We've got a machinery-moving hire firm that wants a powered machine skate to go with the unpowered ones they already rent out. Two of theirs go under the back of a machine. Ours goes under the front, runs on a battery, and pulls and steers the whole 30 t set by remote control. Ours carries 10 t, 12 t at the limit. Its load face has to sit 200 mm above the floor, level with theirs. It must turn on the spot under its load. Machines often stand on a beam up to 170 mm wide, which mustn't walk off. We'd build about 300 a year.

Floors are smooth and level indoors, often newly coated, so no marks. Keep 6 mm clear underneath for joints and swarf. Normal pace is 4 m/min with 5 available, and I want 3 hours of rolling at 30 t from a charge. It goes in their list as a 2 kW machine and runs on 60 V, like the rest of their kit. The operator stands up to 20 m away. If the radio drops out it must cut its own drive, and not run away on a floor that falls 5%. Stay within 750 mm wide with any handles down, 900 mm long and 270 kg. It gets craned off lorries, dropped on its edges and put away dirty, and their fitters must be able to change worn parts with hand tools.

Works cost should land near €6,500, so no big tooling bills. We have turning, milling, press brakes, plasma and laser cutting, moulding presses, welding, gear cutting and a paint line. Foundries, forges, extruders, heat treaters and the usual catalogue suppliers are all within reach.

---

**What 30 t asks of one corner**

At the limit the skate carries 12 t, or 117.7 kN. I take rolling resistance as 3% of the weight, so the set needs 294 kN × 0.03 = 8.8 kN of pull. Turning on the spot is harder, because the treads must scrub sideways under the load. The 200 mm load height squeezes everything: rollers, drive, frame and bearing all share it.

**Steering without a steering motor**

A powered pivot would have to overcome the scrub directly: 98.1 kN × 70 mm × 0.6 friction = 4.1 kN m, from one more drive in a frame that has no height for it. Instead, the left and right rollers run at different speeds and the chassis turns beneath a free turntable.

That works if the rows stand close and the sides far apart. The rows are 140 mm apart, which leaves 5 mm between the 135 mm treads, and the tread centres are 467 mm across. A pivot under 10 t asks 98.1 kN × 70 × 67.5/467 = 990 N m a side times the friction. The tread's width adds some, so I take 1,050, or 630 N m at 0.6. Doubling the wheelbase would ask about 1,200 N m, more than the drive's peak.

**Two kilowatts across the middle bay**

Each side gets a catalogue 1 kW, 60 V brushless motor with a 100:1 hollow-shaft gearhead. Each gearmotor is 214 mm long and the gear walls stand 220 mm apart, so two cannot share one line. They lie crosswise, one ahead of the turntable's pivot and one behind it.

A 15-tooth pinion drives the nearer roller's 32-tooth gear, and a 25-tooth idler passes drive to the other roller. That gives 3.2 N m × 213 × 0.85 = 580 N m a side, against 298 N m to roll 30 t. The driver's 40 A limit gives 1,100 N m for pivots. The gearhead then sees about 550 N m against its 600 peak, if it is 90% efficient; the driver's limit must be set by a measured torque.

The gears are module 3, 36 mm wide in mesh, in case-hardened 16MnCr5, hobbed and ground on their seats. I estimate 1,900 MPa on the flanks at the peak, past the 1,500 or so they endure for good, so their life there must be worked out and tested.

**Rollers that carry 3 t each**

Each roller has a turned C45 core with a 7.5 mm TPU tread moulded on, meant to spare coated floors. It turns on two sealed spherical roller bearings. The tread's middle lies nearer the outer one, which takes 29.4 kN × 87/133 = 19 kN and leaves 10 kN for the inner. Beside the pinion, peak tooth forces add about 28 kN to the inner bearing, which then sees 38 kN against 85 kN static. A pivot's side thrust, up to 29.4 kN × 0.6 = 18 kN, counts about double in such a bearing and brings it near that limit, so a larger one must be worked out.

The 35 mm axles are fixed in the gear wall and side plate. They draw out sideways and the rollers drop out below, so a fitter needs no press to take a roller out of the frame.

**A turntable that turns easily**

A plain bronze washer at 0.1 friction would resist with 98.1 kN × 0.1 × 80 mm = 785 N m. A needle thrust bearing of 140 × 180 mm avoids most of that. A 50 mm pin in a bronze bush takes the pull.

An acetal ring lies 0.2 mm under the 320 mm disc. It keeps dirt from the needles and catches the rim when a load stands off centre. Two plug-in bars on hardened dowels leave 194 mm between them for the beam.

**Plate, not castings**

At 300 a year a cast steel frame would carry pattern costs and still need all its bores machined. The frame is laser-cut 10 and 12 mm S355 with plasma-cut 20 mm gear walls, welded and painted. All four gear centres and the gearhead's pilot are bored in each gear wall in one set-up, so welding hardly shifts the gears against each other.

Two ribs 60 mm deep run under the thrust bearing, which lets the deck stay at 12 mm. I estimate 140 MPa in it at 12 t, to be confirmed by a load test. The bearing seats are faced after welding. Shims at each roller take up what scatter remains and leave 0.4 mm of end float.

**The battery goes outside**

Three hours at about 950 W take 2.9 kWh, so I choose a 60 V, 60 Ah pack of 3.6 kWh. At 480 × 230 × 130 mm it cannot fit between the drives. Lead-acid at about 35 Wh/kg would weigh 103 kg instead of 37 and take the skate to about 300 kg.

So a lithium pack rides in a folded stainless box across the front, on two bought castors. A rigid box would put machine weight on 40 kg castors as soon as the floor dipped. This one hinges on two 12 mm pins, free by 5 degrees each way, and comes off when they are drawn and the motor plugs undone. Its lid tops out at 183 mm, 17 mm below the load face, so on a level floor it swings under the machine as the chassis turns.

**Power, cables and a dead radio**

Battery current runs through an 80 A fuse, a 63 A breaker and a changeover contactor to two drivers with their own fuses. The aerial stands outside the steel box.

A plain latching button is no emergency stop, so a mushroom-head one sits in the contactor's coil circuit. It reaches 30 mm in behind its sheet, and only 20 mm lie between panel and battery. A cup welded to the panel carries it 16 mm further out, which leaves 6 mm to the battery. The breaker serves as main switch. Once the stop is released, the mixer board must close the contactor again only when a switch on the transmitter is thrown; that logic isn't in the model yet.

Motor cables rise in the middle bay, pass windows in the gear walls and a clip under the deck, and leave through grommets to one keyed plug a side. Losing the radio link drops the contactor. Its rest contact then puts a 0.5 ohm resistor across the drivers, so the motors brake without battery power.

**Building it and mending it**

The frame is welded and painted first, then the turntable goes in from above. Gearmotors, pinions, rollers and idlers go in from below, and the axles from outside with the handles swung up. Guards and covers follow, then the box. Each cover lifts off with two screws for greasing the teeth.

**Check against the brief**

- 10 t, 12 t limit: bearings not yet shown to hold under side thrust; axles hold, at (38 kN + 9 from side thrust) × 27 mm / 4,200 mm³ = 300 MPa, under half their yield; frame and tread life to be tested.
- Pulling 30 t: met on the level, 17 kN rated against 8.8 kN.
- Turning on the spot: met by calculation at 0.6 friction, 756 N m a side at 12 t against 1,100 peak, but above the continuous rating, so only in short spells. Both drivers at peak draw 80 A through the 63 A breaker, so its trip time must be checked or a larger one fitted.
- Load face 200 mm: met unloaded; how far the treads sink under load is to be measured.
- Beam of 170 mm: met, with 194 mm between the stops.
- No floor marks: to be tested.
- 6 mm clearance: met unloaded, 8.2 mm under the guard screws' heads; tread squash to be measured.
- 5 m/min: met, 6 m/min at rated motor speed.
- 3 hours: about 950 W at 4 m/min from 3.6 kWh gives 3.8 hours on paper; to be tested.
- 2 kW and 60 V: met.
- 20 m of radio range: to be tested.
- Lost link: the drive is cut. On a 5% fall I expect a creep of under 1 m/min, to be tested. There is no holding brake, so a parked load must be chocked. Each motor needs a spring-applied brake that grips when drive or power stops, for at least 294 kN × 0.05 × 67.5 mm / 2 / 213 = 2.3 N m. The bay has only 6 mm to spare for it and the motor plug no free pins, so a shorter motor or a wider bay must be worked out, with a larger plug.
- Size: met as drawn, 681 mm wide with the handles hanging and 810 mm long over the emergency stop. That leaves 69 mm of width for the brakes and 90 mm of length for the dearer radio's receiver, to be checked once both are drawn.
- Mass: met as drawn, 235 kg against 270, with 35 left for brakes and radio.
- Hand-tool repair: partly missed. Rollers and axles come out with hand tools. A drive comes out only once its pinion has been pulled together with a pressed needle bearing. A plain bore would give nothing to pull on, so the pinion has an M10 thread under its screw's head. With the roller beside it out, a threaded rod goes in through the side plate. A nut outside the plate draws pinion and bearing out, and one inside it pushes them home. Other pressed bearings and gears need a press and a tread cannot leave its core, so a worn roller is swapped whole. Rollers and idlers must be stocked ready pressed, at a higher price per repair. The hire firm has yet to be asked.
- Craning, knocks and dirt: to be tested.
- 300 a year: laser cutting, folding, turning and welding suit it without large tools.
- €6,500: not costed, which must be done before release. Plate instead of castings and catalogue gearmotors serve it; the brakes and the dearer radio count against it.

Some weak spots stay open. The frame is rigid, so a poor floor can leave it on two diagonal rollers, which must be reckoned for 6 t each. If the roller beyond the idler then takes a side's whole peak torque, the idler pin's stress doubles to about 720 MPa, near its yield, so the pin must be thicker. Nothing senses obstacles, so a bumper switch must be worked out, and the operator, up to 20 m from the panel, has no emergency stop in hand. The radio must be a dearer set whose own stop opens the contactor's coil circuit too, and the box must grow longer to take its larger receiver. The vented box must not be hosed, yet gets put away dirty, so its vents need splash covers.

The model that follows still lacks the brakes, the larger motor plugs, the radio set with its own emergency stop and the room for them. It also lacks the larger roller bearings, thicker idler pins, bumper switch, vent covers and restart logic. I won't release it before all of them are in.

design.py (build123d, millimetres) builds the pieces and their assembly, and ends with product, the parts list, where each made piece names the folder of its shop programs. Its other words: bodies: what moves as one, the first standing still; joins: how the copies of a body hold; joints: a tree, each at 0 in the pose drawn; stops: copies that meet at the end of a range; couples: gears, screws, belts and cables; followers: pushed along until they touch; rolls: how it runs on the floor; cables: drawn only; order: each copy with the way it comes from, and how far; show: about six seconds of the product at work; along: threaded on before the wire is fixed; carries: the load of its use; yearly: how many are made in a year; spec: the ratings, loads, sizes and flows of such a product; drives: what moves each axis; tools: tool points with their payload. Part 1 of 3:

FILE: design.py
"""Radio-controlled battery machinery skate: the 10 t tractor of a 30 t set.

Origin on the floor under the turntable; it drives toward -y, where the battery box hangs. Left is -x.
"""
from functools import cache
from math import acos, atan2, cos, degrees, pi, radians, sin, tan

from build123d import *


# ---------------------------------------------------------------- chassis
PLATE, HEAVY, RIB_T = 12, 20, 10  # outer walls and deck, gear walls, ribs
CHASSIS_W, CHASSIS_L = 616, 456
WALL_Z, WALL_H = 13.5, 148
WALL_TOP = WALL_Z + WALL_H
INSIDE_X, INSIDE_Y = CHASSIS_W / 2 - PLATE, CHASSIS_L / 2 - PLATE
END_Y = CHASSIS_L / 2 - PLATE / 2  # middle of the front and rear walls
DECK_W, DECK_L, DECK_R, DECK_EDGE = 360, 452, 5, 2
DECK_TOP = WALL_TOP + PLATE
JIG_HOLE, JIG_SPAN = 9, 295  # the deck is screwed down here for welding and facing
GEAR_WALL_X, RIB_Y, RIB_H = 110, 62, 60  # inner faces, and the ribs' depth
TAB_Z, TAB_H, TAB_PLAY = 80, 40, 0.5  # the end walls' tabs locate the side plates for welding
SIDE_EDGE, ACCESS_D = 1.5, 12  # chamfer inside the cover's bend; holes for the driver
EDGE_BREAK = 0.5  # all round both faces of the outer walls, for hands and paint
EDGE_TAP = 14  # depth of the M6 threads in plate edges
CABLE_WINDOW = (48, 32)  # in the gear walls' top edge
GROMMET_X, GROMMET_Z, GROMMET_D, GROMMET_WAYS = 200, 76, 40, (5, -8)  # the motor's plug passes through this hole; heights of its two cables
LEAD_IN = 0.5
CLEAR = {3: 3.4, 4: 4.5, 5: 5.5, 6: 6.6, 8: 9, 10: 11}  # ISO 273 medium
PITCH = {3: 0.5, 4: 0.7, 5: 0.8, 6: 1, 8: 1.25, 10: 1.5, 20: 2.5}
SINK = 2.24  # ISO 10642 head, in diameters

# ---------------------------------------------------------------- covers and handles
SHEET, THIN = 2, 1.5  # each is bent at a radius of its own thickness
BRUSHED = 0.2  # brushing breaks the cut edges of covers, box and lid by so much
COVER_X, COVER_L, COVER_LIP = (181, CHASSIS_W / 2 + SHEET), 464, 10  # the outer lip lies on the side plate, which backs it where the handles lean on it
COVER_SCREW_X = 245
HANDLE_D, HANDLE_R, HANDLE_STRAIGHT, HANDLE_GAP = 14, 30, 102, 1
HANDLE_Y, HANDLE_Z = 109, 140
LUG_D, LUG_BORE, LUG_STAND, LUG_SPAN = 34, 15.5, 15.5, 76
HANDLE_X = CHASSIS_W / 2 + LUG_STAND

# ---------------------------------------------------------------- rollers and gears
# The rows stand close and the sides far apart, so that the treads scrub little: a pivot under 10 t asks 1050 N m a side times the floor's friction, 630 N m at 0.6.
# Each gear motor lies across the middle bay, the left one ahead of the turntable and the right one behind it. Its pinion turns the nearer roller, and an idler the other.
ROLLER_D, ROLLER_W, TREAD_T, TREAD_EDGE, ROW = 135, 120, 7.5, 2, 70
AXLE_Z = ROLLER_D / 2
BELOW, ABOVE = AXLE_Z - WALL_Z, WALL_TOP - AXLE_Z
CORE_D = ROLLER_D - 2 * TREAD_T
GEAR_WALL_OUT = GEAR_WALL_X + HEAVY
PRESS, NEEDLE_PRESS, SLIP, JIG_PLAY = 0.02, 0.04, 0.04, 0.2  # the walls are bored singly, and welded on mandrels through their axle holes
AXLE_WASHER, IDLER_WASHER, END_FLOAT = (35, 45, 2.5), (25, 35, 2), 0.4  # DIN 988 support washers: bore, diameter, thickness
# At each roller's outer end a pack of shims takes up the welded frame's scatter. It is picked to leave the end float with the axle nut tight; drawn as one ring like the washer
ROLLER_X, GEAR_X = INSIDE_X - AXLE_WASHER[2] - ROLLER_W / 2, GEAR_WALL_OUT + AXLE_WASHER[2]  # middle of the tread, inner face of the teeth
MODULE, FACE, BACKLASH = 3, 36, 0.2  # at the peak of 1100 N m the roots see 620 MPa and the flanks 1900, at the rating 330 and 1400
PINION_TEETH, PINION_SHIFT, IDLER_TEETH, WHEEL_TEETH = 15, 0.3, 25, 32
PINION_REACH, PINION_ANGLE = MODULE * ((PINION_TEETH + WHEEL_TEETH) / 2 + PINION_SHIFT), 8
PINION_Y, PINION_RISE = ROW + PINION_REACH * cos(radians(PINION_ANGLE)), PINION_REACH * sin(radians(PINION_ANGLE))
IDLER_RISE = ((MODULE * (IDLER_TEETH + WHEEL_TEETH) / 2) ** 2 - ROW ** 2) ** 0.5
PINION_Z, IDLER_Z = AXLE_Z + PINION_RISE, AXLE_Z + IDLER_RISE
# Bearings: bore, diameter, width
ROLLER_BEARING, IDLER_BEARING, NEEDLES = (35, 72, 28), (25, 47, 30), (38, 48, 20)  # BS2-2207-2RS, NNF 5005 sealed, NK 38/20
SEAT_DEPTH, SEAL_ROOM = ROLLER_BEARING[2] + END_FLOAT / 2, (64, 1.5)
HUB_D, HUB_L, SPIGOT_D, SPIGOT_L, SPIGOT_BORE, SPIGOT_PRESS = 76, ROLLER_X - ROLLER_W / 2 - GEAR_X - FACE, 62, 88, 40, 0.05  # the roller gear is pressed and keyed into its core
IDLER_PROUD, IDLER_MOUTH = GEAR_X - GEAR_WALL_OUT - IDLER_WASHER[2], 40  # its bearing stands out toward the wall
AXLE_SEAT, AXLE_HEAD, IDLER_PIN_D = 28, (48, 4), 30  # axles and idler pins lie in gear wall and side plate, and go in from outside
AXLE_L = CHASSIS_W / 2 - GEAR_WALL_X
AXLE_THREAD, AXLE_TAIL, AXLE_RELIEF, AXLE_KEY, NUT_WASHER = 20, 30, (16.4, 4), (14.1, 12, 14), (21, 37, 3)  # relief: diameter, width; hexagon socket: flats, depth, drill
# DIN 6885 A keys: width, height, length, depth in the shaft, depth in the hub. At the peak the pinion's two bear 105 MPa, and a roller's 77 beside its press fit.
ROLLER_KEY, PINION_KEY = (14, 9, 80, 5.5, 3.8), (10, 8, 70, 5, 3.3)
ROLLER_KEY_Z = FACE + HUB_L + SPIGOT_L / 2
GEARHEAD, GEARHEAD_L, GEARHEAD_BOLTS, GEARHEAD_OFFSET, GEARHEAD_RATIO = 120, 100, 92, 12.5, 100
GEARHEAD_Y, GEARHEAD_BORE = PINION_Y + GEARHEAD_OFFSET, (18, 11)  # its screws' heads lie sunk in the gear wall
PILOT_D, PILOT_L, HOLLOW_L = 70, 3, 76  # the pinion's shank plugs into the gearhead's hollow shaft
PINION_OVER, PINION_SCREW, PINION_BORE = 1, (8, 130), (14.5, 15)
PINION_PULL = (10, 20)  # thread under the screw's head: a rod through the side plate draws the pinion out, and its keys bring the needle bearing along
PINION_X = GEAR_X - PINION_OVER
SHANK_L, PINION_KEY_X = PINION_X - GEAR_WALL_X + HOLLOW_L, GEAR_WALL_X - HOLLOW_L / 2
SHANK_D = NEEDLES[0] - PRESS  # ground under size, since the press fit in the gear wall closes the needles' outer ring
MOTOR, MOTOR_L = 110, 114
GLAND, GLAND_Z, PHASE_X, HALL_X = (22, 30, 40), 62, 22, 38  # the motor's two cables leave its gland block upward, in the open middle bay
GUARD_L, GUARD_TOP, GUARD_SLOT, GUARD_SCREW_Y = 412, 100, 80, (-150, -45, 45, 150)
GUARD_X = GEAR_X + FACE + (HUB_L + SHEET) / 2  # outer face of its wall, between teeth and treads
END_TAP = {8: 18}  # thread depth in the pivot pin's end

# ---------------------------------------------------------------- turntable
TABLE_D, TABLE_T, LOAD_Z, TABLE_EDGE = 320, 20, 200, 1.5
TABLE_Z = LOAD_Z - TABLE_T
GROOVES, GROOVE_DEPTH = range(40, 151, 10), 1.2
STOP_L, STOP_W, STOP_H, STOP_SPAN, STOP_TURN, STOP_EDGE = 192, 15, 30, 209, 45, 1
STOP_PINS, DOWEL_D, DOWEL_L, DOWEL_IN, DOWEL_HOLE = (-70, 0, 70), 10, 36, 20, (10.2, 17)  # hardened; 12 kN on a stop bends them to 610 MPa
THRUST_BORE, THRUST_D, THRUST_CAGE, THRUST_WASHER = 140, 180, 5, 1  # AXK 140180 between AS 140180
TABLE_PAD = 2  # under the disc, on the thrust bearing
PAD_Z = TABLE_Z - TABLE_PAD
THRUST_Z = PAD_Z - THRUST_CAGE - 2 * THRUST_WASHER
RING_D, RING_BORE, RING_SEAT, RING_GAP = 280, 181, (281.5, 1.5), 0.2  # the backing ring, and its faced seat in the deck
RING_Z = DECK_TOP - RING_SEAT[1]
RING_T = TABLE_Z - RING_GAP - RING_Z
NIPPLE_WELL, NIPPLE_TAP, GREASE_D, GREASE_Z = 18, 15, 4, -9  # a nipple in the middle feeds bush and needles through the pivot pin
PIVOT_D, PIVOT_HEAD_T, PIVOT_SPIGOT, PIVOT_SPIGOT_H, PIVOT_PCD = 50, 6.5, 60, 5, 110
KNOCK_OUT, KNOCK_SPAN = 9, 36  # the disc is screwed down here for grooving, and the pivot pin driven out
BUSH_D, BOSS_D, BOSS_FLANGE, BOSS_BELOW, BOSS_IN = 58, 84, 100, 12, 9
BOSS_Z = WALL_TOP - BOSS_BELOW
BUSH_PRESS, PIVOT_FIT, THRUST_FIT = 0.08, 0.24, 0.4  # on the diameter; pressing closes the bush by 0.07, which leaves the pin 0.45 degrees of tilt
RETAINER_D, RETAINER_T, RETAINER_SCREWS, PIVOT_PLAY = 72, 6, 24, 1
PIVOT_Z = BOSS_Z - PIVOT_PLAY

# ---------------------------------------------------------------- battery box, drawn about the skate's origin
LID_W, LID_BACK, LID_BREAK, LID_FRONT, LID_TOP, LID_SLOPE = 618, -278, -502, -553, 183, 37
LID_LIP_Z, LID_SKIRT = 124, 20
LID_NOSE_Z = LID_TOP - (LID_BREAK - LID_FRONT) * tan(radians(LID_SLOPE))
NOTCH_X, NOTCH_Y = (129, 142), -541
TRAY_W, TRAY_BACK, TRAY_FRONT = 612, -280, -550
TRAY_Z, TRAY_BACK_TOP, FLOOR_FRONT, CHIN = 44, 178, -526, 60
FLOOR_TOP = TRAY_Z + SHEET
RECESS_X, RECESS = 129, 14
PANEL_Y = TRAY_FRONT + RECESS
WING_Z, PANEL_Z, CORNER_Z = (81, 143), (57, 154), 97
WELL_X, WELL_BACK, WELL_Z, WELL_BREAK = 243, -470, 68, -534
CONTROL_Z, KNOB_X, BUTTON_X, METER_X = 113, 94, 44, -28
METER_CUT, BUTTON_D, POT_D = (62, 33), 16, 7
STOP_CUP = (40, 32, 16)  # carries the emergency stop clear of the battery: diameter, bore, height
LATCH_X, LATCH_PIVOT, CLAW_PIVOT, LATCH_SCREW_Z = 200, (7.5, 113), (5.5, 98), (91, 104)  # pivots: out from the wall, height
KEEPER_Z, KEEPER_SCREWS, CLAW_Z, CLAW_WIRE = 138, 14, 129, 2.4
HINGE_X, HINGE_Y, HINGE_Z, HINGE_L, HINGE_STUDS, HINGE_REACH, LEAF_T = 190, -273, 160.5, 44, 26, 12.5, 2.5
LID_OPEN = 138.8  # it lies back on the deck's edge, past centre
CASTOR_X, CASTOR_Y, CASTOR_D, CASTOR_W, CASTOR_TRAIL, CASTOR_TURN = 280, -508, 50, 20, 16, (50, 90)
CASTOR_PLATE, CASTOR_PLATE_T, CASTOR_HOLES = 50, 2.5, 36
HITCH_X, HITCH_Y, HITCH_Z, HITCH_PIN, HITCH_SWING = 160, -252, 112, 12, 5
BOX_LUG_T, BOX_LUG_H, BOX_LUG_PLAY, HITCH_LUG_R = 6, 50, 1, 16
UPRIGHT_W, RUNNER_L, RUNNER_H, RUNNER_TIP = 16, 200, 30, 6  # each box lug runs on down the back wall and under the floor, as a foot for the unhitched box
HITCH_GRIP = BOX_LUG_T + 2 * BOX_LUG_PLAY + 2 * PLATE  # the welding jig sets each pair of lugs by its outer faces
AERIAL_Y, AERIAL_Z, AERIAL_D = -296, 150, 6
BREAKER_Y, BREAKER_Z, BREAKER_CUT, BREAKER_SCREWS = -388, 143, (46, 20), 62
CHARGE_Y, CHARGE_Z, CHARGE_D = -459, 142, 20
SOCKET_X, SOCKET_Z, SOCKET_D = 281, 76, 22
VENT_W, VENT_PITCH = 5, 10  # air enters under each driver and leaves by the back wall
INLET_X, INLET_L, INLETS, EXHAUST_X, EXHAUST_Z, EXHAUST_L, EXHAUSTS = 287, 18, 12, 275, 124, 40, 5

# ---------------------------------------------------------------- inside the box
BATTERY, BATTERY_PLAY = (480, 230, 130), (3, 2)  # free on each side of the pack; the strap's pad holds it
BATTERY_Y = TRAY_BACK - SHEET - BATTERY_PLAY[1] - BATTERY[1] / 2
BATTERY_TOP, BATTERY_FRONT = FLOOR_TOP + BATTERY[2], BATTERY_Y - BATTERY[1] / 2
OUTLET_X, OUTLET_Z = -160, 132
BLOCK_L, BLOCK_H, BLOCK_X = 100, 18, 180
CARRIER_T, CARRIER_R, CARRIER_X, CARRIER_REACH = 3, 4, BATTERY[0] / 2 + BATTERY_PLAY[0], 276
CARRIER_FACE = CARRIER_X + CARRIER_T
CARRIER_Y, CARRIER_NOSE, CARRIER_NOSE_Z, CARRIER_TOP = (-285, -465), -520, (76, 156), 166
CARRIER_SCREW_X, CARRIER_SCREW_Y = 261, (-294, -443)
STRAP_Y, STRAP_W, STRAP_SCREW_X, STRAP_SCREWS, STRAP_GAP = -375, 48, 267, 26, 2
PAD = (440, 40, 3)
DRIVER_Y, DRIVER_Z, DRIVER_HOLES, DRIVER_H = -375, 89, (128, 50), 70
# All power terminals face up, and are reached with the lid open. The driver's: along it, and out from the carrier
TERMINALS = {"plus": (-49, 24), "minus": (-49, 36), "U": (-37, 12), "V": (-37, 24), "W": (-37, 36), "signal": (-49, 11)}
CONTACTOR_POSTS, FUSE_POSTS = {"battery": (-13, 30), "drivers": (0, 30), "resistor": (13, 30)}, {"breaker": (-11, 8), "battery": (11, 8)}
EAR_SPAN, EAR_T = 52, 3  # contactor, fuse holder, converter and braking resistor each stand on two studs
SWITCHGEAR_Y, CONTACTOR_Z, FUSE_Z = -486, 103, 140
CONVERTER_Y, CONVERTER_Z, RECEIVER_Y, RECEIVER_Z, RESISTOR_Y, RESISTOR_Z = -345, 143, -326, 148, -360, 148
BOARD, BOARD_HOLES, BOARD_Y, BOARD_Z, STANDOFF = (56, 70, 1.6), (48, 62), -488, 116, 8
LEAD_FUSE, LEAD_FUSE_Y, CONTROL_FUSE_Z, CHARGE_FUSE_Z = (40, 12, 12), -500, 134, 152
CLIP, CLIP_WALL, CLIP_X, CLIP_Z = (10, 29, 16), 1.5, 115, (81.5, 139)
DECK_CLIP = (168, -157)  # holds each motor's cables clear of the gears
CLINCH = {3: (4.2, 6.3, 1.5), 4: (5.4, 7.9, 2), 5: (6.4, 8.7, 2)}  # shank, body, height

# ---------------------------------------------------------------- transmitter
RADIO_AT, RADIO_TURN = (-11.5, -37), -24
RADIO_HALF = ((80, 6, 20), (84, 70, 500), (81, 154, 11), (0, 167, 300))  # corners of the outline, with their radii
RADIO_ROWS = ((-4, 5), (-2.8, 2.2), (0, 0.6), (4, 0), (30, 0), (38, 2), (44, 7), (48, 15))  # depth, and how far the outline is drawn in
RADIO_DOME = ((152, 18, 80, 41), (167, 19, 62, 34), (177, 20, 50, 26), (181, 21, 38, 16))  # height, depth, width, length
RADIO_GRIP = (96, 46, 143)  # the handle's span, and where it leaves the back
RADIO_FACE = RADIO_ROWS[0][0]
GIMBAL_X, GIMBAL_Z, GIMBAL_D, GIMBAL_DEPTH = 51, 102, 53, 9
KEYPAD_Z, KEY_X, KEY_PITCH = 32, 41, 12

UP = (Align.CENTER, Align.CENTER, Align.MIN)
DOWN = (Align.CENTER, Align.CENTER, Align.MAX)
CUT = Mode.SUBTRACT


# ================================================================ sketches and cutters that many pieces share
def turned(*points):
    """The half section (r, z) of a round piece."""
    with BuildSketch(Plane.XZ) as half:
        Polygon(*points, align=None)
    return half.sketch


def ring(bore, d, z0, z1, edge=LEAD_IN):
    """The half section of a ring with all four edges broken."""
    with BuildSketch(Plane.XZ) as half:
        with Locations(((bore + d) / 4, (z0 + z1) / 2)):
            Rectangle((d - bore) / 2, z1 - z0)
        if edge:
            chamfer(half.vertices(), edge)
    return half.sketch


def folded(plane, points, t, r):
    """The section of bent sheet: one face runs through points, the metal lies to its left, and each bend has the inner radius r."""
    line = [Vector(*p) for p in points]
    ways = [(b - a).normalized() for a, b in zip(line, line[1:])]
    lefts = [Vector(-w.Y, w.X) for w in ways]
    mitres = [lefts[0], *((a + b) / (1 + a.dot(b)) for a, b in zip(lefts, lefts[1:])), lefts[-1]]
    other = [p + m * t for p, m in zip(line, mitres)]
    with BuildSketch(plane) as section:
        with BuildLine():
            Polyline(*line, *other[::-1], close=True)
        make_face()
        for k in range(1, len(line) - 1):
            radii = (r + t, r) if ways[k - 1].cross(ways[k]).Z > 0 else (r, r + t)
            for corner, radius in zip((line[k], other[k]), radii):
                fillet(section.vertices().sort_by_distance(corner)[0], radius)
    return section.sketch


def cut_edges(sheet, t, slots=False):
    """The outline of bent sheet on both skins, with or without its slots. Round holes stay sharp, as clinch nuts and studs need them."""
    flat = lambda face: 2 * face.area / sum(edge.length for edge in face.edges()) > t
    bend = lambda face: face.radius and round(face.radius / t, 2) in (1, 2) and not any(edge.is_closed for edge in face.edges())
    edges = [edge for face in sheet.faces() if flat(face) or bend(face) for edge in (face if slots else face.outer_wire()).edges()]
    return ShapeList(edge for edge in edges if edges.count(edge) == 1 and not edge.is_closed)


def drill_depth(d, depth):
    return depth + 2 * PITCH[d]


@cache
def tapped(d, depth):
    """A blind tapped hole from z = 0 down, with the tap drill's run-out and point."""
    core, deep = round(d - PITCH[d] + 0.01, 1) / 2, drill_depth(d, depth)
    with BuildPart(mode=Mode.PRIVATE) as hole:
        revolve(turned((0, 0), (d / 2, 0), (d / 2, -depth), (core, -depth), (core, -deep), (0, -deep - 0.6 * core)))
    return hole.part


def socket(d, depth):
    """A flat-bottomed locating bore from z = 0 down, with its lead-in."""
    with BuildPart(mode=Mode.PRIVATE) as hole:
        revolve(turned((0, 0), (d / 2 + LEAD_IN, 0), (d / 2, -LEAD_IN), (d / 2, -depth), (0, -depth)))
    return hole.part


def teeth(count, shift=0):
    """Involute spur teeth of 20 degrees, 2.25 modules deep, one on +x."""
    pitch = MODULE * count / 2
    base, root, tip = pitch * cos(radians(20)), pitch - (1.25 - shift) * MODULE, pitch + (1 + shift) * MODULE
    thick = MODULE * (pi / 2 + 2 * shift * tan(radians(20))) - BACKLASH
    involute = lambda r: tan(acos(base / r)) - acos(base / r)
    half = lambda r: degrees(thick / 2 / pitch + involute(pitch) - involute(max(r, base)))
    start = max(base, root + 0.5)
    radii = [start + (tip - start) * (k / 5) ** 1.5 for k in range(6)]
    at = lambda r, angle: (r * cos(radians(angle)), r * sin(radians(angle)))
    edges = []
    for middle in (360 / count * k for k in range(count)):
        rise, fall = ([at(r, middle + way * half(r)) for r in radii] for way in (-1, 1))
        heel, toe = at(root, middle - half(root)), at(root, middle + half(root))
        edges += [Edge.make_line(heel, rise[0]), Edge.make_spline([Vector(p) for p in rise]),
                  Edge.make_three_point_arc(rise[-1], at(tip, middle), fall[-1]),
                  Edge.make_spline([Vector(p) for p in fall[::-1]]), Edge.make_line(fall[0], toe),
                  Edge.make_three_point_arc(toe, at(root, middle + 180 / count), at(root, middle + 360 / count - half(root)))]
    return Face(Wire(edges))


def keyway(bore, key):
    """The section of a hub's keyway, on +x."""
    with BuildSketch() as slot:
        Rectangle(bore / 2 + key[4], key[0], align=(Align.MIN, Align.CENTER))
    return slot.sketch


def key_seat(d, key, z):
    """The floor of a shaft's key seat, on +x."""
    with BuildSketch(Plane.YZ.offset(d / 2 - key[3])) as seat:
        with Locations((0, z)):
            SlotOverall(key[2], key[0], rotation=90)
    return seat.sketch


def facing(origin, way, x_dir=None):
    """A place whose z points the given way; on a level axis its y points up."""
    x_dir = x_dir or ((1, 0, 0) if way[2] else (-way[1], way[0], 0))
    return Location(Plane(origin, x_dir, way))


def pair(span, middle=0):
    return (middle - span / 2, middle + span / 2)


SIDES = (-1, 1)
AXLE_HOLES, IDLER_AT, PINION_AT = [(s * ROW, 0) for s in SIDES], (0, IDLER_RISE), (PINION_Y, PINION_RISE)  # in gear wall and side plate
GEARHEAD_HOLES = [(x, y) for x in pair(GEARHEAD_BOLTS, GEARHEAD_OFFSET) for y in pair(GEARHEAD_BOLTS)]
GEARHEAD_SCREWS = [(PINION_Y + x, PINION_RISE + y) for x, y in GEARHEAD_HOLES]
ACCESS_HOLES = [PINION_AT, *GEARHEAD_SCREWS]
PIVOT_HOLES = [(PIVOT_PCD / 2 * cos(radians(a)), PIVOT_PCD / 2 * sin(radians(a))) for a in range(0, 360, 60)]
STOP_HOLES = [(x, y) for y in pair(STOP_SPAN) for x in STOP_PINS]


# ================================================================ chassis: plates lie in XY, with y = 0 at axle height
def wall_outline(length):
    with BuildSketch() as outline:
        with Locations((0, (ABOVE - BELOW) / 2)):
            Rectangle(length, WALL_H)
    return outline.sketch


def outlines(wall):
    """The outer edges of a plate's two faces."""
    return [edge for face in wall.faces().filter_by(Plane.XY) for edge in face.outer_wire().edges()]


def end_wall(grommets):
    with BuildPart() as wall:
        with BuildSketch():
            add(wall_outline(2 * INSIDE_X))
            with Locations((0, TAB_Z - AXLE_Z)):
                Rectangle(CHASSIS_W, TAB_H)
            if grommets:
                with Locations(*[(s * GROMMET_X, GROMMET_Z - AXLE_Z) for s in SIDES]):
                    Circle(GROMMET_D / 2, mode=CUT)
        extrude(amount=PLATE)
        chamfer(outlines(wall), EDGE_BREAK)
        with Locations(*[facing((s * COVER_SCREW_X, ABOVE, PLATE / 2), (0, 1, 0)) for s in SIDES]):
            add(tapped(6, EDGE_TAP), mode=CUT)
    return wall.part


def make_front_wall():
    return end_wall(grommets=True)


def make_rear_wall():
    return end_wall(grommets=False)


def make_side_plate():
    """Carries the outer ends of two axles and of the idler pin. A driver reaches the gearhead's and the pinion's screws through it."""
    with BuildPart() as plate:
        with BuildSketch():
            add(wall_outline(CHASSIS_L))
            with Locations(*[(x, TAB_Z - AXLE_Z) for x in pair(CHASSIS_L)]):
                Rectangle(2 * (PLATE + TAB_PLAY), TAB_H + TAB_PLAY, mode=CUT)
        extrude(amount=PLATE)
        chamfer(outlines(plate), EDGE_BREAK)
        with BuildSketch(Plane.YZ):
            Polygon((ABOVE, PLATE - SIDE_EDGE), (ABOVE, PLATE), (ABOVE - SIDE_EDGE, PLATE), align=None)
        extrude(amount=CHASSIS_L / 2, both=True, mode=CUT)
        for d, places in ((ROLLER_BEARING[0] + JIG_PLAY, AXLE_HOLES), (IDLER_PIN_D + JIG_PLAY, [IDLER_AT]), (ACCESS_D, ACCESS_HOLES)):
            with Locations(*[(x, y, PLATE) for x, y in places]):
                add(socket(d, PLATE), mode=CUT)
    return plate.part


def make_gear_wall():
    """Holds all four gear centres. The gearhead sits underneath, the gears run on top."""
    with BuildPart() as wall:
        with BuildSketch():
            add(wall_outline(2 * INSIDE_Y))
            with Locations(*[(s * GEARHEAD_Y, ABOVE) for s in SIDES]):
                RectangleRounded(CABLE_WINDOW[0], 2 * CABLE_WINDOW[1], HEAVY / 2, mode=CUT)
        extrude(amount=HEAVY)
        for d, places in ((AXLE_SEAT, AXLE_HOLES), (IDLER_BEARING[0], [IDLER_AT]), (NEEDLES[1] - NEEDLE_PRESS, [PINION_AT])):
            with Locations(*[(x, y, HEAVY) for x, y in places]):
                add(socket(d, HEAVY), mode=CUT)
        with Locations(facing((*PINION_AT, 0), (0, 0, -1))):
            add(socket(PILOT_D, PILOT_L + 0.5), mode=CUT)
        with Locations(*[(x, y, HEAVY) for x, y in GEARHEAD_SCREWS]):
            CounterBoreHole(CLEAR[10] / 2, GEARHEAD_BORE[0] / 2, GEARHEAD_BORE[1])
        with Locations(*[facing((x, -BELOW, HEAVY / 2), (0, -1, 0)) for x in GUARD_SCREW_Y]):
            add(tapped(6, EDGE_TAP), mode=CUT)
    return wall.part


def make_rib():
    """Under the thrust bearing, from gear wall to gear wall."""
    with BuildPart() as rib:
        with BuildSketch():
            with Locations((0, ABOVE - RIB_H / 2)):
                Rectangle(2 * GEAR_WALL_X, RIB_H)
        extrude(amount=RIB_T)
    return rib.part


def make_deck():
    """Spans the two ribs and the gear walls; 12 t on the thrust bearing put 140 MPa in it."""
    with BuildPart() as deck:
        with BuildSketch():
            RectangleRounded(DECK_W, DECK_L, DECK_R)
            Circle(BOSS_D / 2 + 0.2, mode=CUT)
            with GridLocations(0, JIG_SPAN, 1, 2):
                Circle(JIG_HOLE / 2, mode=CUT)
        extrude(amount=PLATE)
        chamfer(deck.faces().sort_by(Axis.Z)[-1].outer_wire().edges(), DECK_EDGE)
        with Locations((0, 0, PLATE)):  # seats of backing ring and thrust washer, deep enough to clean up after welding
            Hole(RING_SEAT[0] / 2, RING_SEAT[1])
            Hole(THRUST_D / 2 + 0.3, DECK_TOP - THRUST_Z)
    return deck.part


def make_backing_ring():
    """Closes the greased thrust bearing against dirt. An off-centre load tips the disc onto it after 0.23 degrees, before the pin binds in its bush."""
    with BuildPart() as backing:
        revolve(ring(RING_BORE, RING_D, 0, RING_T, 0))
    return backing.part


def make_pivot_boss():
    bore, top, c = BUSH_D / 2, BOSS_BELOW + BOSS_IN, LEAD_IN
    with BuildPart() as boss:
        revolve(turned((bore, 0), (BOSS_FLANGE / 2, 0), (BOSS_FLANGE / 2, BOSS_BELOW), (BOSS_D / 2, BOSS_BELOW), (BOSS_D / 2, top - 1),
                       (BOSS_D / 2 - 1, top), (bore + c, top), (bore, top - c)))
    return boss.part


def make_pivot_bush():
    with BuildPart() as bush:
        revolve(ring(PIVOT_D, BUSH_D + BUSH_PRESS, 0, BOSS_BELOW + BOSS_IN))
    return bush.part


def make_side_cover(brushed=True):
    """Origin on the chassis wall's top, under the outer edge; the lips hang over the walls."""
    width, bend = COVER_X[1] - COVER_X[0], 2 * SHEET
    low = SHEET - COVER_LIP
    with BuildPart() as cover:
        extrude(folded(Plane.YZ.offset(-width), [(COVER_L / 2, low), (COVER_L / 2, SHEET), (-COVER_L / 2, SHEET), (-COVER_L / 2, low)], SHEET, SHEET),
                amount=width - bend, dir=(1, 0, 0))
        extrude(folded(Plane.XZ, [(0, low), (0, SHEET), (-2 * bend, SHEET)], SHEET, SHEET), amount=COVER_L / 2 - bend, both=True)
        with Locations(*[(COVER_SCREW_X - COVER_X[1], s * END_Y, SHEET) for s in SIDES]):
            Hole(CLEAR[6] / 2, SHEET)
        if brushed:
            chamfer(cut_edges(cover, SHEET), BRUSHED)
    return cover.part


def make_gear_guard():
    """Screwed along the gear wall's lower edge, 3 under the teeth."""
    reach, high = GUARD_X - GEAR_WALL_X, GUARD_TOP - WALL_Z
    with BuildPart() as guard:
        extrude(folded(Plane.XZ, [(0, -SHEET), (reach, -SHEET), (reach, high)], SHEET, SHEET), amount=GUARD_L / 2, both=True)
        with BuildSketch(Plane.YZ.offset(reach)):  # round the roller gears' hubs
            with Locations(*[(s * ROW, BELOW) for s in SIDES]):
                Circle(GUARD_SLOT / 2)
                Rectangle(GUARD_SLOT, high, align=(Align.CENTER, Align.MIN))
        extrude(amount=-SHEET, mode=CUT)
        with Locations(*[(HEAVY / 2, y, 0) for y in GUARD_SCREW_Y]):
            Hole(CLEAR[6] / 2, SHEET)
    return guard.part


def make_handle():
    """An oval link along x that hangs from its upper run; its ends meet in the lower one."""
    # It is closed and butt-welded once its lugs are threaded on; drawn with the weld's gap
    half, drop = HANDLE_STRAIGHT / 2, -2 * HANDLE_R
    with BuildPart() as handle:
        with BuildLine() as path:
            Line((HANDLE_GAP / 2, drop), (half, drop))
            ThreePointArc((half, drop), (half + HANDLE_R, drop / 2), (half, 0))
            Line((half, 0), (-half, 0))
            ThreePointArc((-half, 0), (-half - HANDLE_R, drop / 2), (-half, drop))
            Line((-half, drop), (-HANDLE_GAP / 2, drop))
        with BuildSketch(Plane((HANDLE_GAP / 2, drop, 0), z_dir=(1, 0, 0))):
            Circle(HANDLE_D / 2)
        sweep(path=path.wire())
    return handle.part


def make_handle_lug():
    with BuildPart() as lug:
        with BuildSketch():
            Circle(LUG_D / 2)
            with Locations((-LUG_STAND, 0)):
                Rectangle(LUG_D, LUG_D, align=(Align.MAX, Align.CENTER), mode=CUT)
            Circle(LUG_BORE / 2, mode=CUT)
        extrude(amount=PLATE)
    return lug.part


def make_hitch_lug():
    with BuildPart() as lug:
        with BuildSketch():
            Circle(HITCH_LUG_R)
            Rectangle(-CHASSIS_L / 2 - HITCH_Y, 2 * HITCH_LUG_R, align=(Align.MIN, Align.CENTER))
            Circle(HITCH_PIN / 2 + 0.25, mode=CUT)
        extrude(amount=PLATE)
    return lug.part


HITCH_HEAD, HITCH_GROOVE, HITCH_TIP = (18, 3), (9, HITCH_GRIP + 0.5, 1.15), 6  # groove for DIN 6799-9: diameter, place, width
HITCH_NECK, HITCH_KNOB = 22, (30, 5)  # two fingers hook behind the knob
HITCH_END = HITCH_HEAD[1] + HITCH_NECK + HITCH_KNOB[1]


def make_hitch_pin():
    r, (head, head_t), (groove, at, width), tip = HITCH_PIN / 2, HITCH_HEAD, HITCH_GROOVE, HITCH_GRIP + HITCH_TIP
    knob, neck = HITCH_KNOB[0] / 2, -head_t - HITCH_NECK
    with BuildPart() as pin:
        revolve(turned((0, -HITCH_END), (knob, -HITCH_END), (knob, neck), (r, neck), (r, -head_t), (head / 2, -head_t), (head / 2, 0), (r, 0), (r, at),
                       (groove / 2, at), (groove / 2, at + width), (r, at + width), (r, tip - 1), (r - 1, tip), (0, tip)))
    return pin.part


# ================================================================ rollers and gears, each along z
def make_roller_core():
    """The gear's spigot fills the bore from below; the outer bearing sits in the top."""
    # The rim is knurled and phosphated to hold the tread; drawn plain
    r, bore, seat, half, c = CORE_D / 2, SPIGOT_D / 2, (ROLLER_BEARING[1] - PRESS) / 2, ROLLER_W / 2, LEAD_IN
    with BuildPart() as core:
        revolve(turned((bore + c, -half), (r, -half), (r, half), (seat + c, half), (seat, half - c), (seat, half - SEAT_DEPTH), (bore, half - SEAT_DEPTH), (bore, c - half)))
        extrude(keyway(SPIGOT_D, ROLLER_KEY), amount=half, both=True, mode=CUT)
    return core.part


def make_roller_tread():
    with BuildPart() as tread:
        Cylinder(ROLLER_D / 2, ROLLER_W)
        chamfer(tread.edges().filter_by(GeomType.CIRCLE), TREAD_EDGE)
        Hole(CORE_D / 2)
    return tread.part


def make_roller_gear():
    """Holds the roller's inner bearing, right under its teeth."""
    seat, spigot, bore, c = (ROLLER_BEARING[1] - PRESS) / 2, (SPIGOT_D + SPIGOT_PRESS) / 2, SPIGOT_BORE / 2, LEAD_IN
    shoulder, room, floor = FACE + HUB_L, SEAL_ROOM[0] / 2, SEAT_DEPTH + SEAL_ROOM[1]
    end = shoulder + SPIGOT_L
    with BuildPart() as wheel:
        extrude(teeth(WHEEL_TEETH), amount=FACE, dir=(0, 0, 1))
        revolve(turned((0, FACE), (HUB_D / 2, FACE), (HUB_D / 2, shoulder), (spigot, shoulder), (spigot, end - 2 * c), (spigot - 2 * c, end), (0, end)))
        revolve(turned((0, 0), (seat + c, 0), (seat, c), (seat, SEAT_DEPTH), (room, SEAT_DEPTH), (room, floor), (bore, floor), (bore, end), (0, end)), mode=CUT)
        extrude(key_seat(SPIGOT_D, ROLLER_KEY, ROLLER_KEY_Z), amount=10, mode=CUT)
    return wheel.part


def make_pinion():
    """Cut on its shaft. The shank runs in needles in the gear wall, and is keyed and screwed into the gearhead."""
    r, width, c = SHANK_D / 2, FACE + PINION_OVER, LEAD_IN
    with BuildPart() as pinion:
        extrude(teeth(PINION_TEETH, PINION_SHIFT), amount=width, dir=(0, 0, 1))
        revolve(turned((0, -SHANK_L), (r - c, -SHANK_L), (r, c - SHANK_L), (r, 0), (0, 0)))
        seat = key_seat(NEEDLES[0], PINION_KEY, PINION_KEY_X - PINION_X)
        for turn in (0, 180):
            extrude(seat.rotate(Axis.Z, turn), amount=10, mode=CUT)
        with Locations((0, 0, width)):
            CounterBoreHole(CLEAR[PINION_SCREW[0]] / 2, PINION_BORE[0] / 2, PINION_BORE[1])
        with Locations((0, 0, width - PINION_BORE[1])):
            add(tapped(*PINION_PULL), mode=CUT)
    return pinion.part


def make_idler():
    seat, floor, c = (IDLER_BEARING[1] - PRESS) / 2, IDLER_BEARING[2] - IDLER_PROUD, LEAD_IN
    with BuildPart() as idler:
        extrude(teeth(IDLER_TEETH), amount=FACE, dir=(0, 0, 1))
        revolve(turned((0, 0), (seat + c, 0), (seat, c), (seat, floor), (IDLER_MOUTH / 2, floor), (IDLER_MOUTH / 2, FACE), (0, FACE)), mode=CUT)
    return idler.part


# A spindle's seat in the gear wall, the height of its shoulder, its body, and its head (diameter, thickness); z = 0 is the gear wall's inner face
AXLE = (AXLE_SEAT - SLIP, HEAVY, ROLLER_BEARING[0] - PRESS, AXLE_HEAD)
IDLER_PIN = (IDLER_BEARING[0] - PRESS, HEAVY + IDLER_WASHER[2] + IDLER_BEARING[2], IDLER_PIN_D - SLIP, None)


def spindle(seat, shoulder, body, head):
    """Turned from outside by its hexagon socket, into a nut behind the gear wall."""
    thread, neck, c = AXLE_THREAD / 2, AXLE_RELIEF[0] / 2, LEAD_IN
    high, top, rim = AXLE_RELIEF[1], AXLE_L + (head[1] if head else 0), (head[0] if head else body) / 2
    with BuildPart() as pin:
        revolve(turned((0, -AXLE_TAIL), (thread - 1.5, -AXLE_TAIL), (thread, 1.5 - AXLE_TAIL), (thread, 0), (neck, 0), (neck, high), (seat / 2 - c, high), (seat / 2, high + c),
                       (seat / 2, shoulder), (body / 2 - c, shoulder), (body / 2, shoulder + c), *([(body / 2, AXLE_L), (rim, AXLE_L)] if head else []), (rim, top - c), (rim - c, top), (0, top)))
        with BuildSketch(Plane.XY.offset(top)):
            RegularPolygon(AXLE_KEY[0] / 2, 6, major_radius=False)
        extrude(amount=-AXLE_KEY[1], mode=CUT)
        with Locations((0, 0, top)):
            Hole(AXLE_KEY[2] / 2, AXLE_KEY[1] + 3)
    return pin.part


def make_axle():
    """Its head ties the side plate to the gear wall against the rollers' side thrust."""
    return spindle(*AXLE)


def make_idler_pin():
    """Passes between the two treads, and clamps the idler's bearing to the gear wall."""
    return spindle(*IDLER_PIN)


# ================================================================ turntable
PIVOT_TAP = 12


def make_turntable():
    with BuildPart() as table:
        Cylinder(TABLE_D / 2, TABLE_T, align=UP)
        chamfer(table.edges().sort_by(Axis.Z)[-1], TABLE_EDGE)
        for r in GROOVES:
            revolve(turned((r - GROOVE_DEPTH, TABLE_T), (r, TABLE_T - GROOVE_DEPTH), (r + GROOVE_DEPTH, TABLE_T)), mode=CUT)
        Cylinder(THRUST_D / 2, TABLE_PAD, align=DOWN)
        with Locations(*[(x, y, TABLE_T) for x, y in STOP_HOLES]):
            Hole(DOWEL_HOLE[0] / 2, DOWEL_HOLE[1])
        with GridLocations(KNOCK_SPAN, 0, 2, 1):
            Hole(KNOCK_OUT / 2)
        Hole(NIPPLE_WELL / 2)
        with Locations(facing((0, 0, -TABLE_PAD), (0, 0, -1))):
            add(socket(PIVOT_SPIGOT, PIVOT_SPIGOT_H + 0.5), mode=CUT)
            with Locations(*PIVOT_HOLES):
                add(tapped(6, PIVOT_TAP), mode=CUT)
    return table.part


def make_pivot_pin():
    """Its head, whose top is z = 0, also centres the thrust bearing."""
    r, head, spigot, low, c = (PIVOT_D - PIVOT_FIT) / 2, (THRUST_BORE - THRUST_FIT) / 2, (PIVOT_SPIGOT - SLIP) / 2, PIVOT_Z - PAD_Z, LEAD_IN
    with BuildPart() as pin:
        revolve(turned((0, low), (r - 1, low), (r, low + 1), (r, -PIVOT_HEAD_T), (head - c, -PIVOT_HEAD_T), (head, c - PIVOT_HEAD_T), (head, 0), (spigot, 0),
                       (spigot, PIVOT_SPIGOT_H - c), (spigot - c, PIVOT_SPIGOT_H), (0, PIVOT_SPIGOT_H)))
        with Locations(*[facing((x, y, -PIVOT_HEAD_T), (0, 0, -1)) for x, y in PIVOT_HOLES]):
            CounterSinkHole(CLEAR[6] / 2, SINK * 6 / 2, counter_sink_angle=90)
        with Locations(*[facing((x, 0, low), (0, 0, -1)) for x in pair(RETAINER_SCREWS)]):
            add(tapped(8, END_TAP[8]), mode=CUT)
        with Locations((0, 0, PIVOT_SPIGOT_H)):
            add(tapped(6, NIPPLE_TAP), mode=CUT)
        with Locations(facing((0, 0, GREASE_Z), (0, 1, 0))):
            Cylinder(GREASE_D / 2, PIVOT_D / 2, align=UP, mode=CUT)
    return pin.part


def make_retainer():
    with BuildPart() as retainer:
        Cylinder(RETAINER_D / 2, RETAINER_T, align=UP)
        with Locations(*[(x, 0, RETAINER_T) for x in pair(RETAINER_SCREWS)]):
            CounterSinkHole(CLEAR[8] / 2, SINK * 8 / 2, counter_sink_angle=90)
    return retainer.part


def make_load_stop():
    """Plugs into the turntable, on each side of a machine's beam."""
    with BuildPart() as stop:
        Box(STOP_L, STOP_W, STOP_H, align=UP)
        chamfer(stop.edges().group_by(Axis.Z)[-1], STOP_EDGE)
        r = (DOWEL_D - PRESS) / 2
        with Locations(*[(x, 0, 0) for x in STOP_PINS]):
            Cylinder(r, DOWEL_IN + 1, align=UP, mode=CUT)
            Cylinder(r - 0.09, DOWEL_IN + 3, align=UP, mode=CUT)
    return stop.part


# ================================================================ battery box
def chin_z(y):
    """Height of the underside of the tray's sloping front."""
    return TRAY_Z + (FLOOR_FRONT - y) * tan(radians(CHIN))


def slope_z(y, below):
    """Height of a plane that lies so far inside the lid's sloping front."""
    return LID_TOP - (LID_BREAK - y) * tan(radians(LID_SLOPE)) - below / cos(radians(LID_SLOPE))


WING_IN = TRAY_FRONT + SHEET
WELL_LINE = [(WELL_BACK, TRAY_Z), (WELL_BACK, WELL_Z), (WELL_BREAK, WELL_Z), (WING_IN, CORNER_Z + 1)]
HINGE_HOLES = [s * x for s in SIDES for x in pair(HINGE_STUDS, HINGE_X)]
CASTOR_SCREWS = [(x, y) for x in pair(CASTOR_HOLES) for y in pair(CASTOR_HOLES, CASTOR_Y)]
CARRIER_SCREWS = [(s * CARRIER_SCREW_X, y) for s in SIDES for y in CARRIER_SCREW_Y]
KEEPER_HOLES = [s * x for s in SIDES for x in pair(KEEPER_SCREWS, LATCH_X)]
RESISTOR_STUDS = pair(EAR_SPAN, RESISTOR_Y)
PANEL_FIT = 0.2


def make_tray(brushed=True):
    """Back wall, floor, sloping chin and two sides, from one blank."""
    # Its corner seams are TIG welded and brushed; drawn open
    half, bend, well = TRAY_W / 2, 2 * SHEET, WELL_BACK + SHEET
    chin = Plane((0, FLOOR_FRONT, TRAY_Z), (1, 0, 0), (0, -sin(radians(CHIN)), -cos(radians(CHIN))))
    up_chin = lambda y: (FLOOR_FRONT - y) / cos(radians(CHIN))
    top, rim = LID_TOP - THIN, THIN + 0.3
    with BuildPart() as tray:
        extrude(folded(Plane.YZ, [(WING_IN, chin_z(WING_IN)), (FLOOR_FRONT, TRAY_Z), (TRAY_BACK, TRAY_Z), (TRAY_BACK, TRAY_BACK_TOP)], SHEET, SHEET),
                amount=half - bend, both=True)
        with BuildSketch(Plane.XZ.offset(-TRAY_BACK)):  # the back wall widens to meet the sides
            with Locations((0, TRAY_Z + 2 * bend)):
                Rectangle(TRAY_W - 2 * SHEET - 0.4, TRAY_BACK_TOP - TRAY_Z - 2 * bend, align=(Align.CENTER, Align.MIN))
        extrude(amount=SHEET)
        with Locations(*[(s * (WELL_X + 50), well - 50, TRAY_Z) for s in SIDES]):  # room for the castors
            Box(100, 100, 200, mode=CUT)
        with BuildSketch(chin):  # the chin follows the recessed panel
            knee, shift = up_chin(PANEL_Y + SHEET), SHEET * tan(radians(22.5)) + 0.3
            Polygon((-RECESS_X - shift, knee), (RECESS_X + shift, knee), (RECESS_X + RECESS + shift, up_chin(WING_IN)),
                    (-RECESS_X - RECESS - shift, up_chin(WING_IN)), align=None)
        extrude(amount=SHEET, both=True, mode=CUT)
        for s in SIDES:
            edge = [(half - 2 * bend, TRAY_Z), (half, TRAY_Z), (half, TRAY_Z + 2 * bend)]
            extrude(folded(Plane.XZ.offset(bend - TRAY_BACK), [(s * x, z) for x, z in edge[::s]], SHEET, SHEET), amount=TRAY_BACK - bend - well, dir=(0, -1, 0))
            with BuildSketch(Plane.YZ.offset(s * (half - SHEET / 2))):
                Polygon((TRAY_BACK, TRAY_Z + 2 * bend), (TRAY_BACK, TRAY_BACK_TOP), (TRAY_BACK - bend, top), (LID_BREAK + 2, top), (WING_IN, slope_z(WING_IN, rim)),
                        *WELL_LINE[:0:-1], (WELL_BACK, TRAY_Z + 2 * bend), align=None)
            extrude(amount=SHEET / 2, both=True)
        with BuildSketch(Plane.YZ.offset(-half)):
            for y, z, d in ((AERIAL_Y, AERIAL_Z, AERIAL_D + 0.4), (CHARGE_Y, CHARGE_Z, CHARGE_D + PANEL_FIT),
                            *[(y, BREAKER_Z, CLEAR[3]) for y in pair(BREAKER_SCREWS, BREAKER_Y)]):
                with Locations((y, z)):
                    Circle(d / 2)
            with Locations((BREAKER_Y, BREAKER_Z)):
                Rectangle(*BREAKER_CUT)
        extrude(amount=SHEET, mode=CUT)
        with BuildSketch(Plane.XZ.offset(-TRAY_BACK)):
            with Locations(*[(s * SOCKET_X, SOCKET_Z) for s in SIDES]):
                Circle((SOCKET_D + PANEL_FIT) / 2)
            with Locations(*[(x, HINGE_Z - HINGE_REACH) for x in HINGE_HOLES]):
                Circle(4 / 2)
            with Locations(*[(s * EXHAUST_X, EXHAUST_Z) for s in SIDES]), GridLocations(0, VENT_PITCH, 1, EXHAUSTS):
                SlotOverall(EXHAUST_L, VENT_W)
        extrude(amount=SHEET, mode=CUT)
        with BuildSketch(Plane.XY.offset(TRAY_Z)):
            with Locations(*[(s * INLET_X, DRIVER_Y) for s in SIDES]), GridLocations(0, VENT_PITCH, 1, INLETS):
                SlotOverall(INLET_L, VENT_W)
        extrude(amount=SHEET, mode=CUT)
        with Locations(*[facing((half, y, RESISTOR_Z), (1, 0, 0)) for y in RESISTOR_STUDS]):
            Hole(4 / 2, SHEET)
        with Locations(*[(x, y, FLOOR_TOP) for x, y in CARRIER_SCREWS]):
            Hole(CLINCH[5][0] / 2, SHEET)
        if brushed:  # all but the roots of the back wall's two seams
            edges = cut_edges(tray, SHEET, slots=True)
            roots = [edges.sort_by_distance((s * (half - SHEET), TRAY_BACK - SHEET, (TRAY_Z + TRAY_BACK_TOP) / 2))[0] for s in SIDES]
            chamfer([edge for edge in edges if edge not in roots], BRUSHED)
    return tray.part


def make_front_panel(brushed=True):
    half, knee = TRAY_W / 2, RECESS_X + RECESS
    slant, land = RECESS * 2 ** 0.5, 3  # the returns' edges run level beside each bend
    with BuildPart() as panel:
        extrude(folded(Plane.XY.offset(PANEL_Z[0]), [(-half, TRAY_FRONT), (-knee, TRAY_FRONT), (-RECESS_X, PANEL_Y), (RECESS_X, PANEL_Y), (knee, TRAY_FRONT),
                                                     (half, TRAY_FRONT)], SHEET, SHEET), amount=PANEL_Z[1] - PANEL_Z[0], dir=(0, 0, 1))
        for s in SIDES:
            with BuildSketch(Plane((s * RECESS_X, PANEL_Y, 0), (s, -1, 0), (-1, -s, 0))):
                for inner, outer in zip(PANEL_Z, WING_Z):
                    Polygon((land, inner), (slant - land, outer), (slant + 6, outer), (slant + 6, inner), align=None)
            extrude(amount=3 * SHEET, both=True, mode=CUT)
            with BuildSketch(Plane.XZ.offset(-TRAY_FRONT)):
                for x0, x1, z0, z1 in ((knee, half, PANEL_Z[0], WING_Z[0]), (knee, half, WING_Z[1], PANEL_Z[1]), (WELL_X, half, PANEL_Z[0], CORNER_Z),
                                       (*pair(2 * KEEPER_SCREWS, LATCH_X), KEEPER_Z - 6, PANEL_Z[1])):  # the last clears the keeper's nuts
                    with Locations((s * (x0 + x1) / 2, (z0 + z1) / 2)):
                        Rectangle(x1 - x0, z1 - z0)
                with Locations(*[(s * LATCH_X, z) for z in LATCH_SCREW_Z]):
                    Circle(CLEAR[3] / 2)
            extrude(amount=2 * SHEET, both=True, mode=CUT)
        with BuildSketch(Plane.XZ.offset(-PANEL_Y)):
            with Locations((METER_X, CONTROL_Z)):
                Rectangle(*METER_CUT)
            with Locations((BUTTON_X, CONTROL_Z)):
                Circle(STOP_CUP[1] / 2)  # the emergency stop's nut goes in through it
            with Locations(*[(s * KNOB_X, CONTROL_Z) for s in SIDES]):
                Circle((POT_D + PANEL_FIT) / 2)
        extrude(amount=-SHEET, mode=CUT)
        if brushed:
            chamfer(cut_edges(panel, SHEET), BRUSHED)
    return panel.part


def make_stop_cup():
    """Stands on the front panel, with the emergency stop in its top."""
    d, bore, high = STOP_CUP
    with BuildPart() as cup:
        Cylinder(d / 2, high, align=UP)
        Cylinder(bore / 2, high - SHEET, align=UP, mode=CUT)
        Hole((BUTTON_D + PANEL_FIT) / 2)
    return cup.part


def castor_well(s):
    with BuildPart() as well:
        extrude(folded(Plane.YZ.offset(s * (WELL_X + SHEET)), WELL_LINE[::-1], SHEET, SHEET), amount=TRAY_W / 2 - WELL_X - 2 * SHEET, dir=(s, 0, 0))
        with Locations(*[(s * CASTOR_X + x, y, WELL_Z + SHEET) for x, y in CASTOR_SCREWS]):
            Hole(CLEAR[6] / 2, SHEET)
    return well.part


def make_left_well():
    return castor_well(-1)

def make_right_well():
    return castor_well(1)


def make_well_cheek():
    back, roof = WELL_BACK + SHEET, WELL_Z + SHEET
    with BuildPart() as cheek:
        with BuildSketch():
            Polygon((back, TRAY_Z), (back, roof), (WELL_BREAK + 1, roof), (WING_IN, CORNER_Z + 5), (WING_IN, chin_z(WING_IN)), (FLOOR_FRONT, TRAY_Z), align=None)
        extrude(amount=SHEET, dir=(0, 0, 1))
    return cheek.part


def make_box_lug():
    """The box hangs on a hitch pin through it. Its corners meet the chassis wall at the ends of the box's swing; the runner carries the box when the skate is craned."""
    swing, top, back, floor = radians(HITCH_SWING), BOX_LUG_H / 2, TRAY_BACK - HITCH_Y, TRAY_Z - HITCH_Z
    nose, heel, tip = (-CHASSIS_L / 2 - HITCH_Y - top * sin(swing)) / cos(swing), back + UPRIGHT_W, back - RUNNER_L
    with BuildPart() as lug:
        with BuildSketch() as outline:
            Polygon((nose, top), (back, top), (back, floor), (tip, floor), (tip, floor - RUNNER_TIP), (back, floor - RUNNER_H), (heel, floor - RUNNER_H),
                    (heel, -top), (nose, -top), align=None)
            for corner in ((back, floor), (tip, floor - RUNNER_TIP), (heel, floor - RUNNER_H), (heel, -top)):
                fillet(outline.vertices().sort_by_distance((*corner, 0))[0], BOX_LUG_T / 2)
            Circle(HITCH_PIN / 2 + 0.2, mode=CUT)
        extrude(amount=BOX_LUG_T)
    return lug.part


def make_battery_stop():
    with BuildPart() as stop:
        Box(BLOCK_L, BLOCK_H, BOX_LUG_T, align=UP)
    return stop.part


def make_lid(brushed=True):
    # Its corner seams are TIG welded and brushed; drawn open
    half, bend, hem = LID_W / 2, 2 * THIN, LID_TOP - LID_SKIRT
    slope = Plane((0, LID_BREAK, LID_TOP), (1, 0, 0), (0, -sin(radians(LID_SLOPE)), cos(radians(LID_SLOPE))))
    down = lambda y: (y - LID_BREAK) / cos(radians(LID_SLOPE))
    crease, relief, seam = LID_BREAK + bend * tan(radians(LID_SLOPE / 2)), 6, THIN + 0.2
    with BuildPart() as lid:
        extrude(folded(Plane.YZ, [(LID_BACK, hem), (LID_BACK, LID_TOP), (LID_BREAK, LID_TOP), (LID_FRONT, LID_NOSE_Z), (LID_FRONT, LID_LIP_Z)], THIN, THIN),
                amount=half, both=True)
        with Locations(*[(s * half, LID_BACK + 1, hem - 1) for s in SIDES]):  # the top's edges are folded down instead
            Box(2 * bend, LID_BACK + 1 - LID_BREAK, 2 * LID_SKIRT, align=(Align.CENTER, Align.MAX, Align.MIN), mode=CUT)
        with BuildSketch(slope):
            with Locations(*[(s * half, 0) for s in SIDES]):
                Rectangle(2 * bend, 2 * relief)
            Polygon((-NOTCH_X[0], down(NOTCH_Y)), (-NOTCH_X[1], down(LID_FRONT) + 2), (-NOTCH_X[1], down(LID_FRONT) - 5), (NOTCH_X[1], down(LID_FRONT) - 5),
                    (NOTCH_X[1], down(LID_FRONT) + 2), (NOTCH_X[0], down(NOTCH_Y)), align=None)
        extrude(amount=2 * bend, both=True, mode=CUT)
        with Locations((0, LID_FRONT, LID_NOSE_Z - 1)):
            Box(2 * NOTCH_X[1], 2 * bend, 2 * LID_SKIRT, align=DOWN, mode=CUT)
        for s in SIDES:
            edge = [(half, LID_TOP - 2 * bend), (half, LID_TOP), (half - 2 * bend, LID_TOP)]
            extrude(folded(Plane.XZ.offset(bend - LID_BACK), [(s * x, z) for x, z in edge[::s]], THIN, THIN), amount=LID_BACK - bend - crease, dir=(0, -1, 0))
            with BuildSketch(Plane.YZ.offset(s * (half - THIN / 2))):
                nose, knee = LID_FRONT + seam, LID_BREAK - relief
                Polygon((LID_BACK, hem), (LID_BACK, LID_TOP - bend - 1), (crease, LID_TOP - bend - 1), (knee, slope_z(knee, seam)), (nose + 1, slope_z(nose + 1, seam)),
                        (nose, slope_z(nose, seam) - 1), (nose, LID_LIP_Z), (nose + 2, LID_LIP_Z), (LID_BREAK + 4, hem), align=None)
            extrude(amount=THIN / 2, both=True)
        with Locations(*[facing((x, LID_BACK, HINGE_Z + HINGE_REACH), (0, 1, 0)) for x in HINGE_HOLES]):
            Hole(4 / 2, THIN)
        with Locations(*[facing((x, LID_FRONT, KEEPER_Z), (0, -1, 0)) for x in KEEPER_HOLES]):
            Hole(CLEAR[3] / 2, THIN)
        if brushed:  # all but the welded corners and seams
            edges = cut_edges(lid, THIN).filter_by_position(Axis.Z, 0, LID_TOP - 2 * bend)
            in_seam = lambda at: half - bend < abs(at.X) < half - 1 and (at.Y < nose + 0.5 or at.Z > slope_z(at.Y, 2 * seam))
            chamfer([edge for edge in edges if not in_seam(edge.center())], BRUSHED)
    return lid.part


DRIVER_STUDS = [(y, z) for y in pair(DRIVER_HOLES[0], DRIVER_Y) for z in pair(DRIVER_HOLES[1], DRIVER_Z)]
CARRIER_STUDS = {-1: DRIVER_STUDS + [(y, z) for z in (CONTACTOR_Z, FUSE_Z) for y in pair(EAR_SPAN, SWITCHGEAR_Y)],
                 1: DRIVER_STUDS + [(y, CONVERTER_Z) for y in pair(EAR_SPAN, CONVERTER_Y)]}
BOARD_POSTS = [(y, z) for y in pair(BOARD_HOLES[0], BOARD_Y) for z in pair(BOARD_HOLES[1], BOARD_Z)]
STRAP_HOLES = [(s * STRAP_SCREW_X, y) for s in SIDES for y in pair(STRAP_SCREWS, STRAP_Y)]


def carrier(s):
    """An end stop for the battery, and the heat spreader on which one side's electrics are wired."""
    foot, shoulder = FLOOR_TOP + 15, CARRIER_NOSE_Z[1] - 2
    with BuildPart() as plate:
        for (y0, y1), line in ((CARRIER_Y, [(CARRIER_X, foot), (CARRIER_X, FLOOR_TOP), (CARRIER_REACH, FLOOR_TOP)]),
                               (pair(STRAP_W, STRAP_Y), [(CARRIER_REACH, CARRIER_TOP), (CARRIER_X, CARRIER_TOP), (CARRIER_X, shoulder)])):
            extrude(folded(Plane.XZ.offset(-max(y0, y1)), [(s * x, z) for x, z in line[::s]], CARRIER_T, CARRIER_R), amount=abs(y1 - y0), dir=(0, -1, 0))
        with BuildSketch(Plane.YZ.offset(s * (CARRIER_X + CARRIER_T / 2))):
            Polygon((CARRIER_Y[0], foot), (CARRIER_Y[0], CARRIER_NOSE_Z[1]), (CARRIER_NOSE, CARRIER_NOSE_Z[1]), (CARRIER_NOSE, CARRIER_NOSE_Z[0]),
                    (CARRIER_Y[1], CARRIER_NOSE_Z[0]), (CARRIER_Y[1], foot), align=None)
            with Locations(*CARRIER_STUDS[s]):
                Circle(4 / 2, mode=CUT)
            if s > 0:
                with Locations(*BOARD_POSTS):
                    Circle(CLINCH[3][0] / 2, mode=CUT)
        extrude(amount=CARRIER_T / 2, both=True)
        with Locations(*[(s * CARRIER_SCREW_X, y, FLOOR_TOP + CARRIER_T) for y in CARRIER_SCREW_Y]):
            Hole(CLEAR[5] / 2, CARRIER_T)
        with Locations(*[(x, y, CARRIER_TOP) for x, y in STRAP_HOLES if x * s > 0]):
            Hole(CLINCH[5][0] / 2, CARRIER_T)
    return plate.part


def make_left_carrier():
    return carrier(-1)


def make_right_carrier():
    return carrier(1)


def make_battery_strap():
    top = BATTERY_TOP + STRAP_GAP
    right = [(CARRIER_X - 1, top), (CARRIER_X - 1 + top - CARRIER_TOP, CARRIER_TOP), (CARRIER_REACH, CARRIER_TOP)]
    with BuildPart() as strap:
        extrude(folded(Plane.XZ, [(-x, z) for x, z in right[::-1]] + right, SHEET, SHEET), amount=STRAP_W / 2, both=True)
        with Locations(*[(x, y - STRAP_Y, CARRIER_TOP + SHEET) for x, y in STRAP_HOLES]):
            Hole(CLEAR[5] / 2, SHEET)
    return strap.part


def make_battery_pad():
    """Squeezed by a third under the strap."""
    with BuildPart() as pad:
        Box(*PAD, align=UP)
    return pad.part


def make_mixer_board():
    with BuildPart() as board:
        Box(*BOARD, align=UP)
        with GridLocations(*BOARD_HOLES, 2, 2):
            Hole(3.2 / 2)
    return board.part


# ================================================================ standard parts
def shank(d, length):
    tip = min(0.12 * d, 0.6 if d < 8 else 0.1 * d)
    return [(0, -length), (d / 2 - tip, -length), (d / 2, tip - length)]
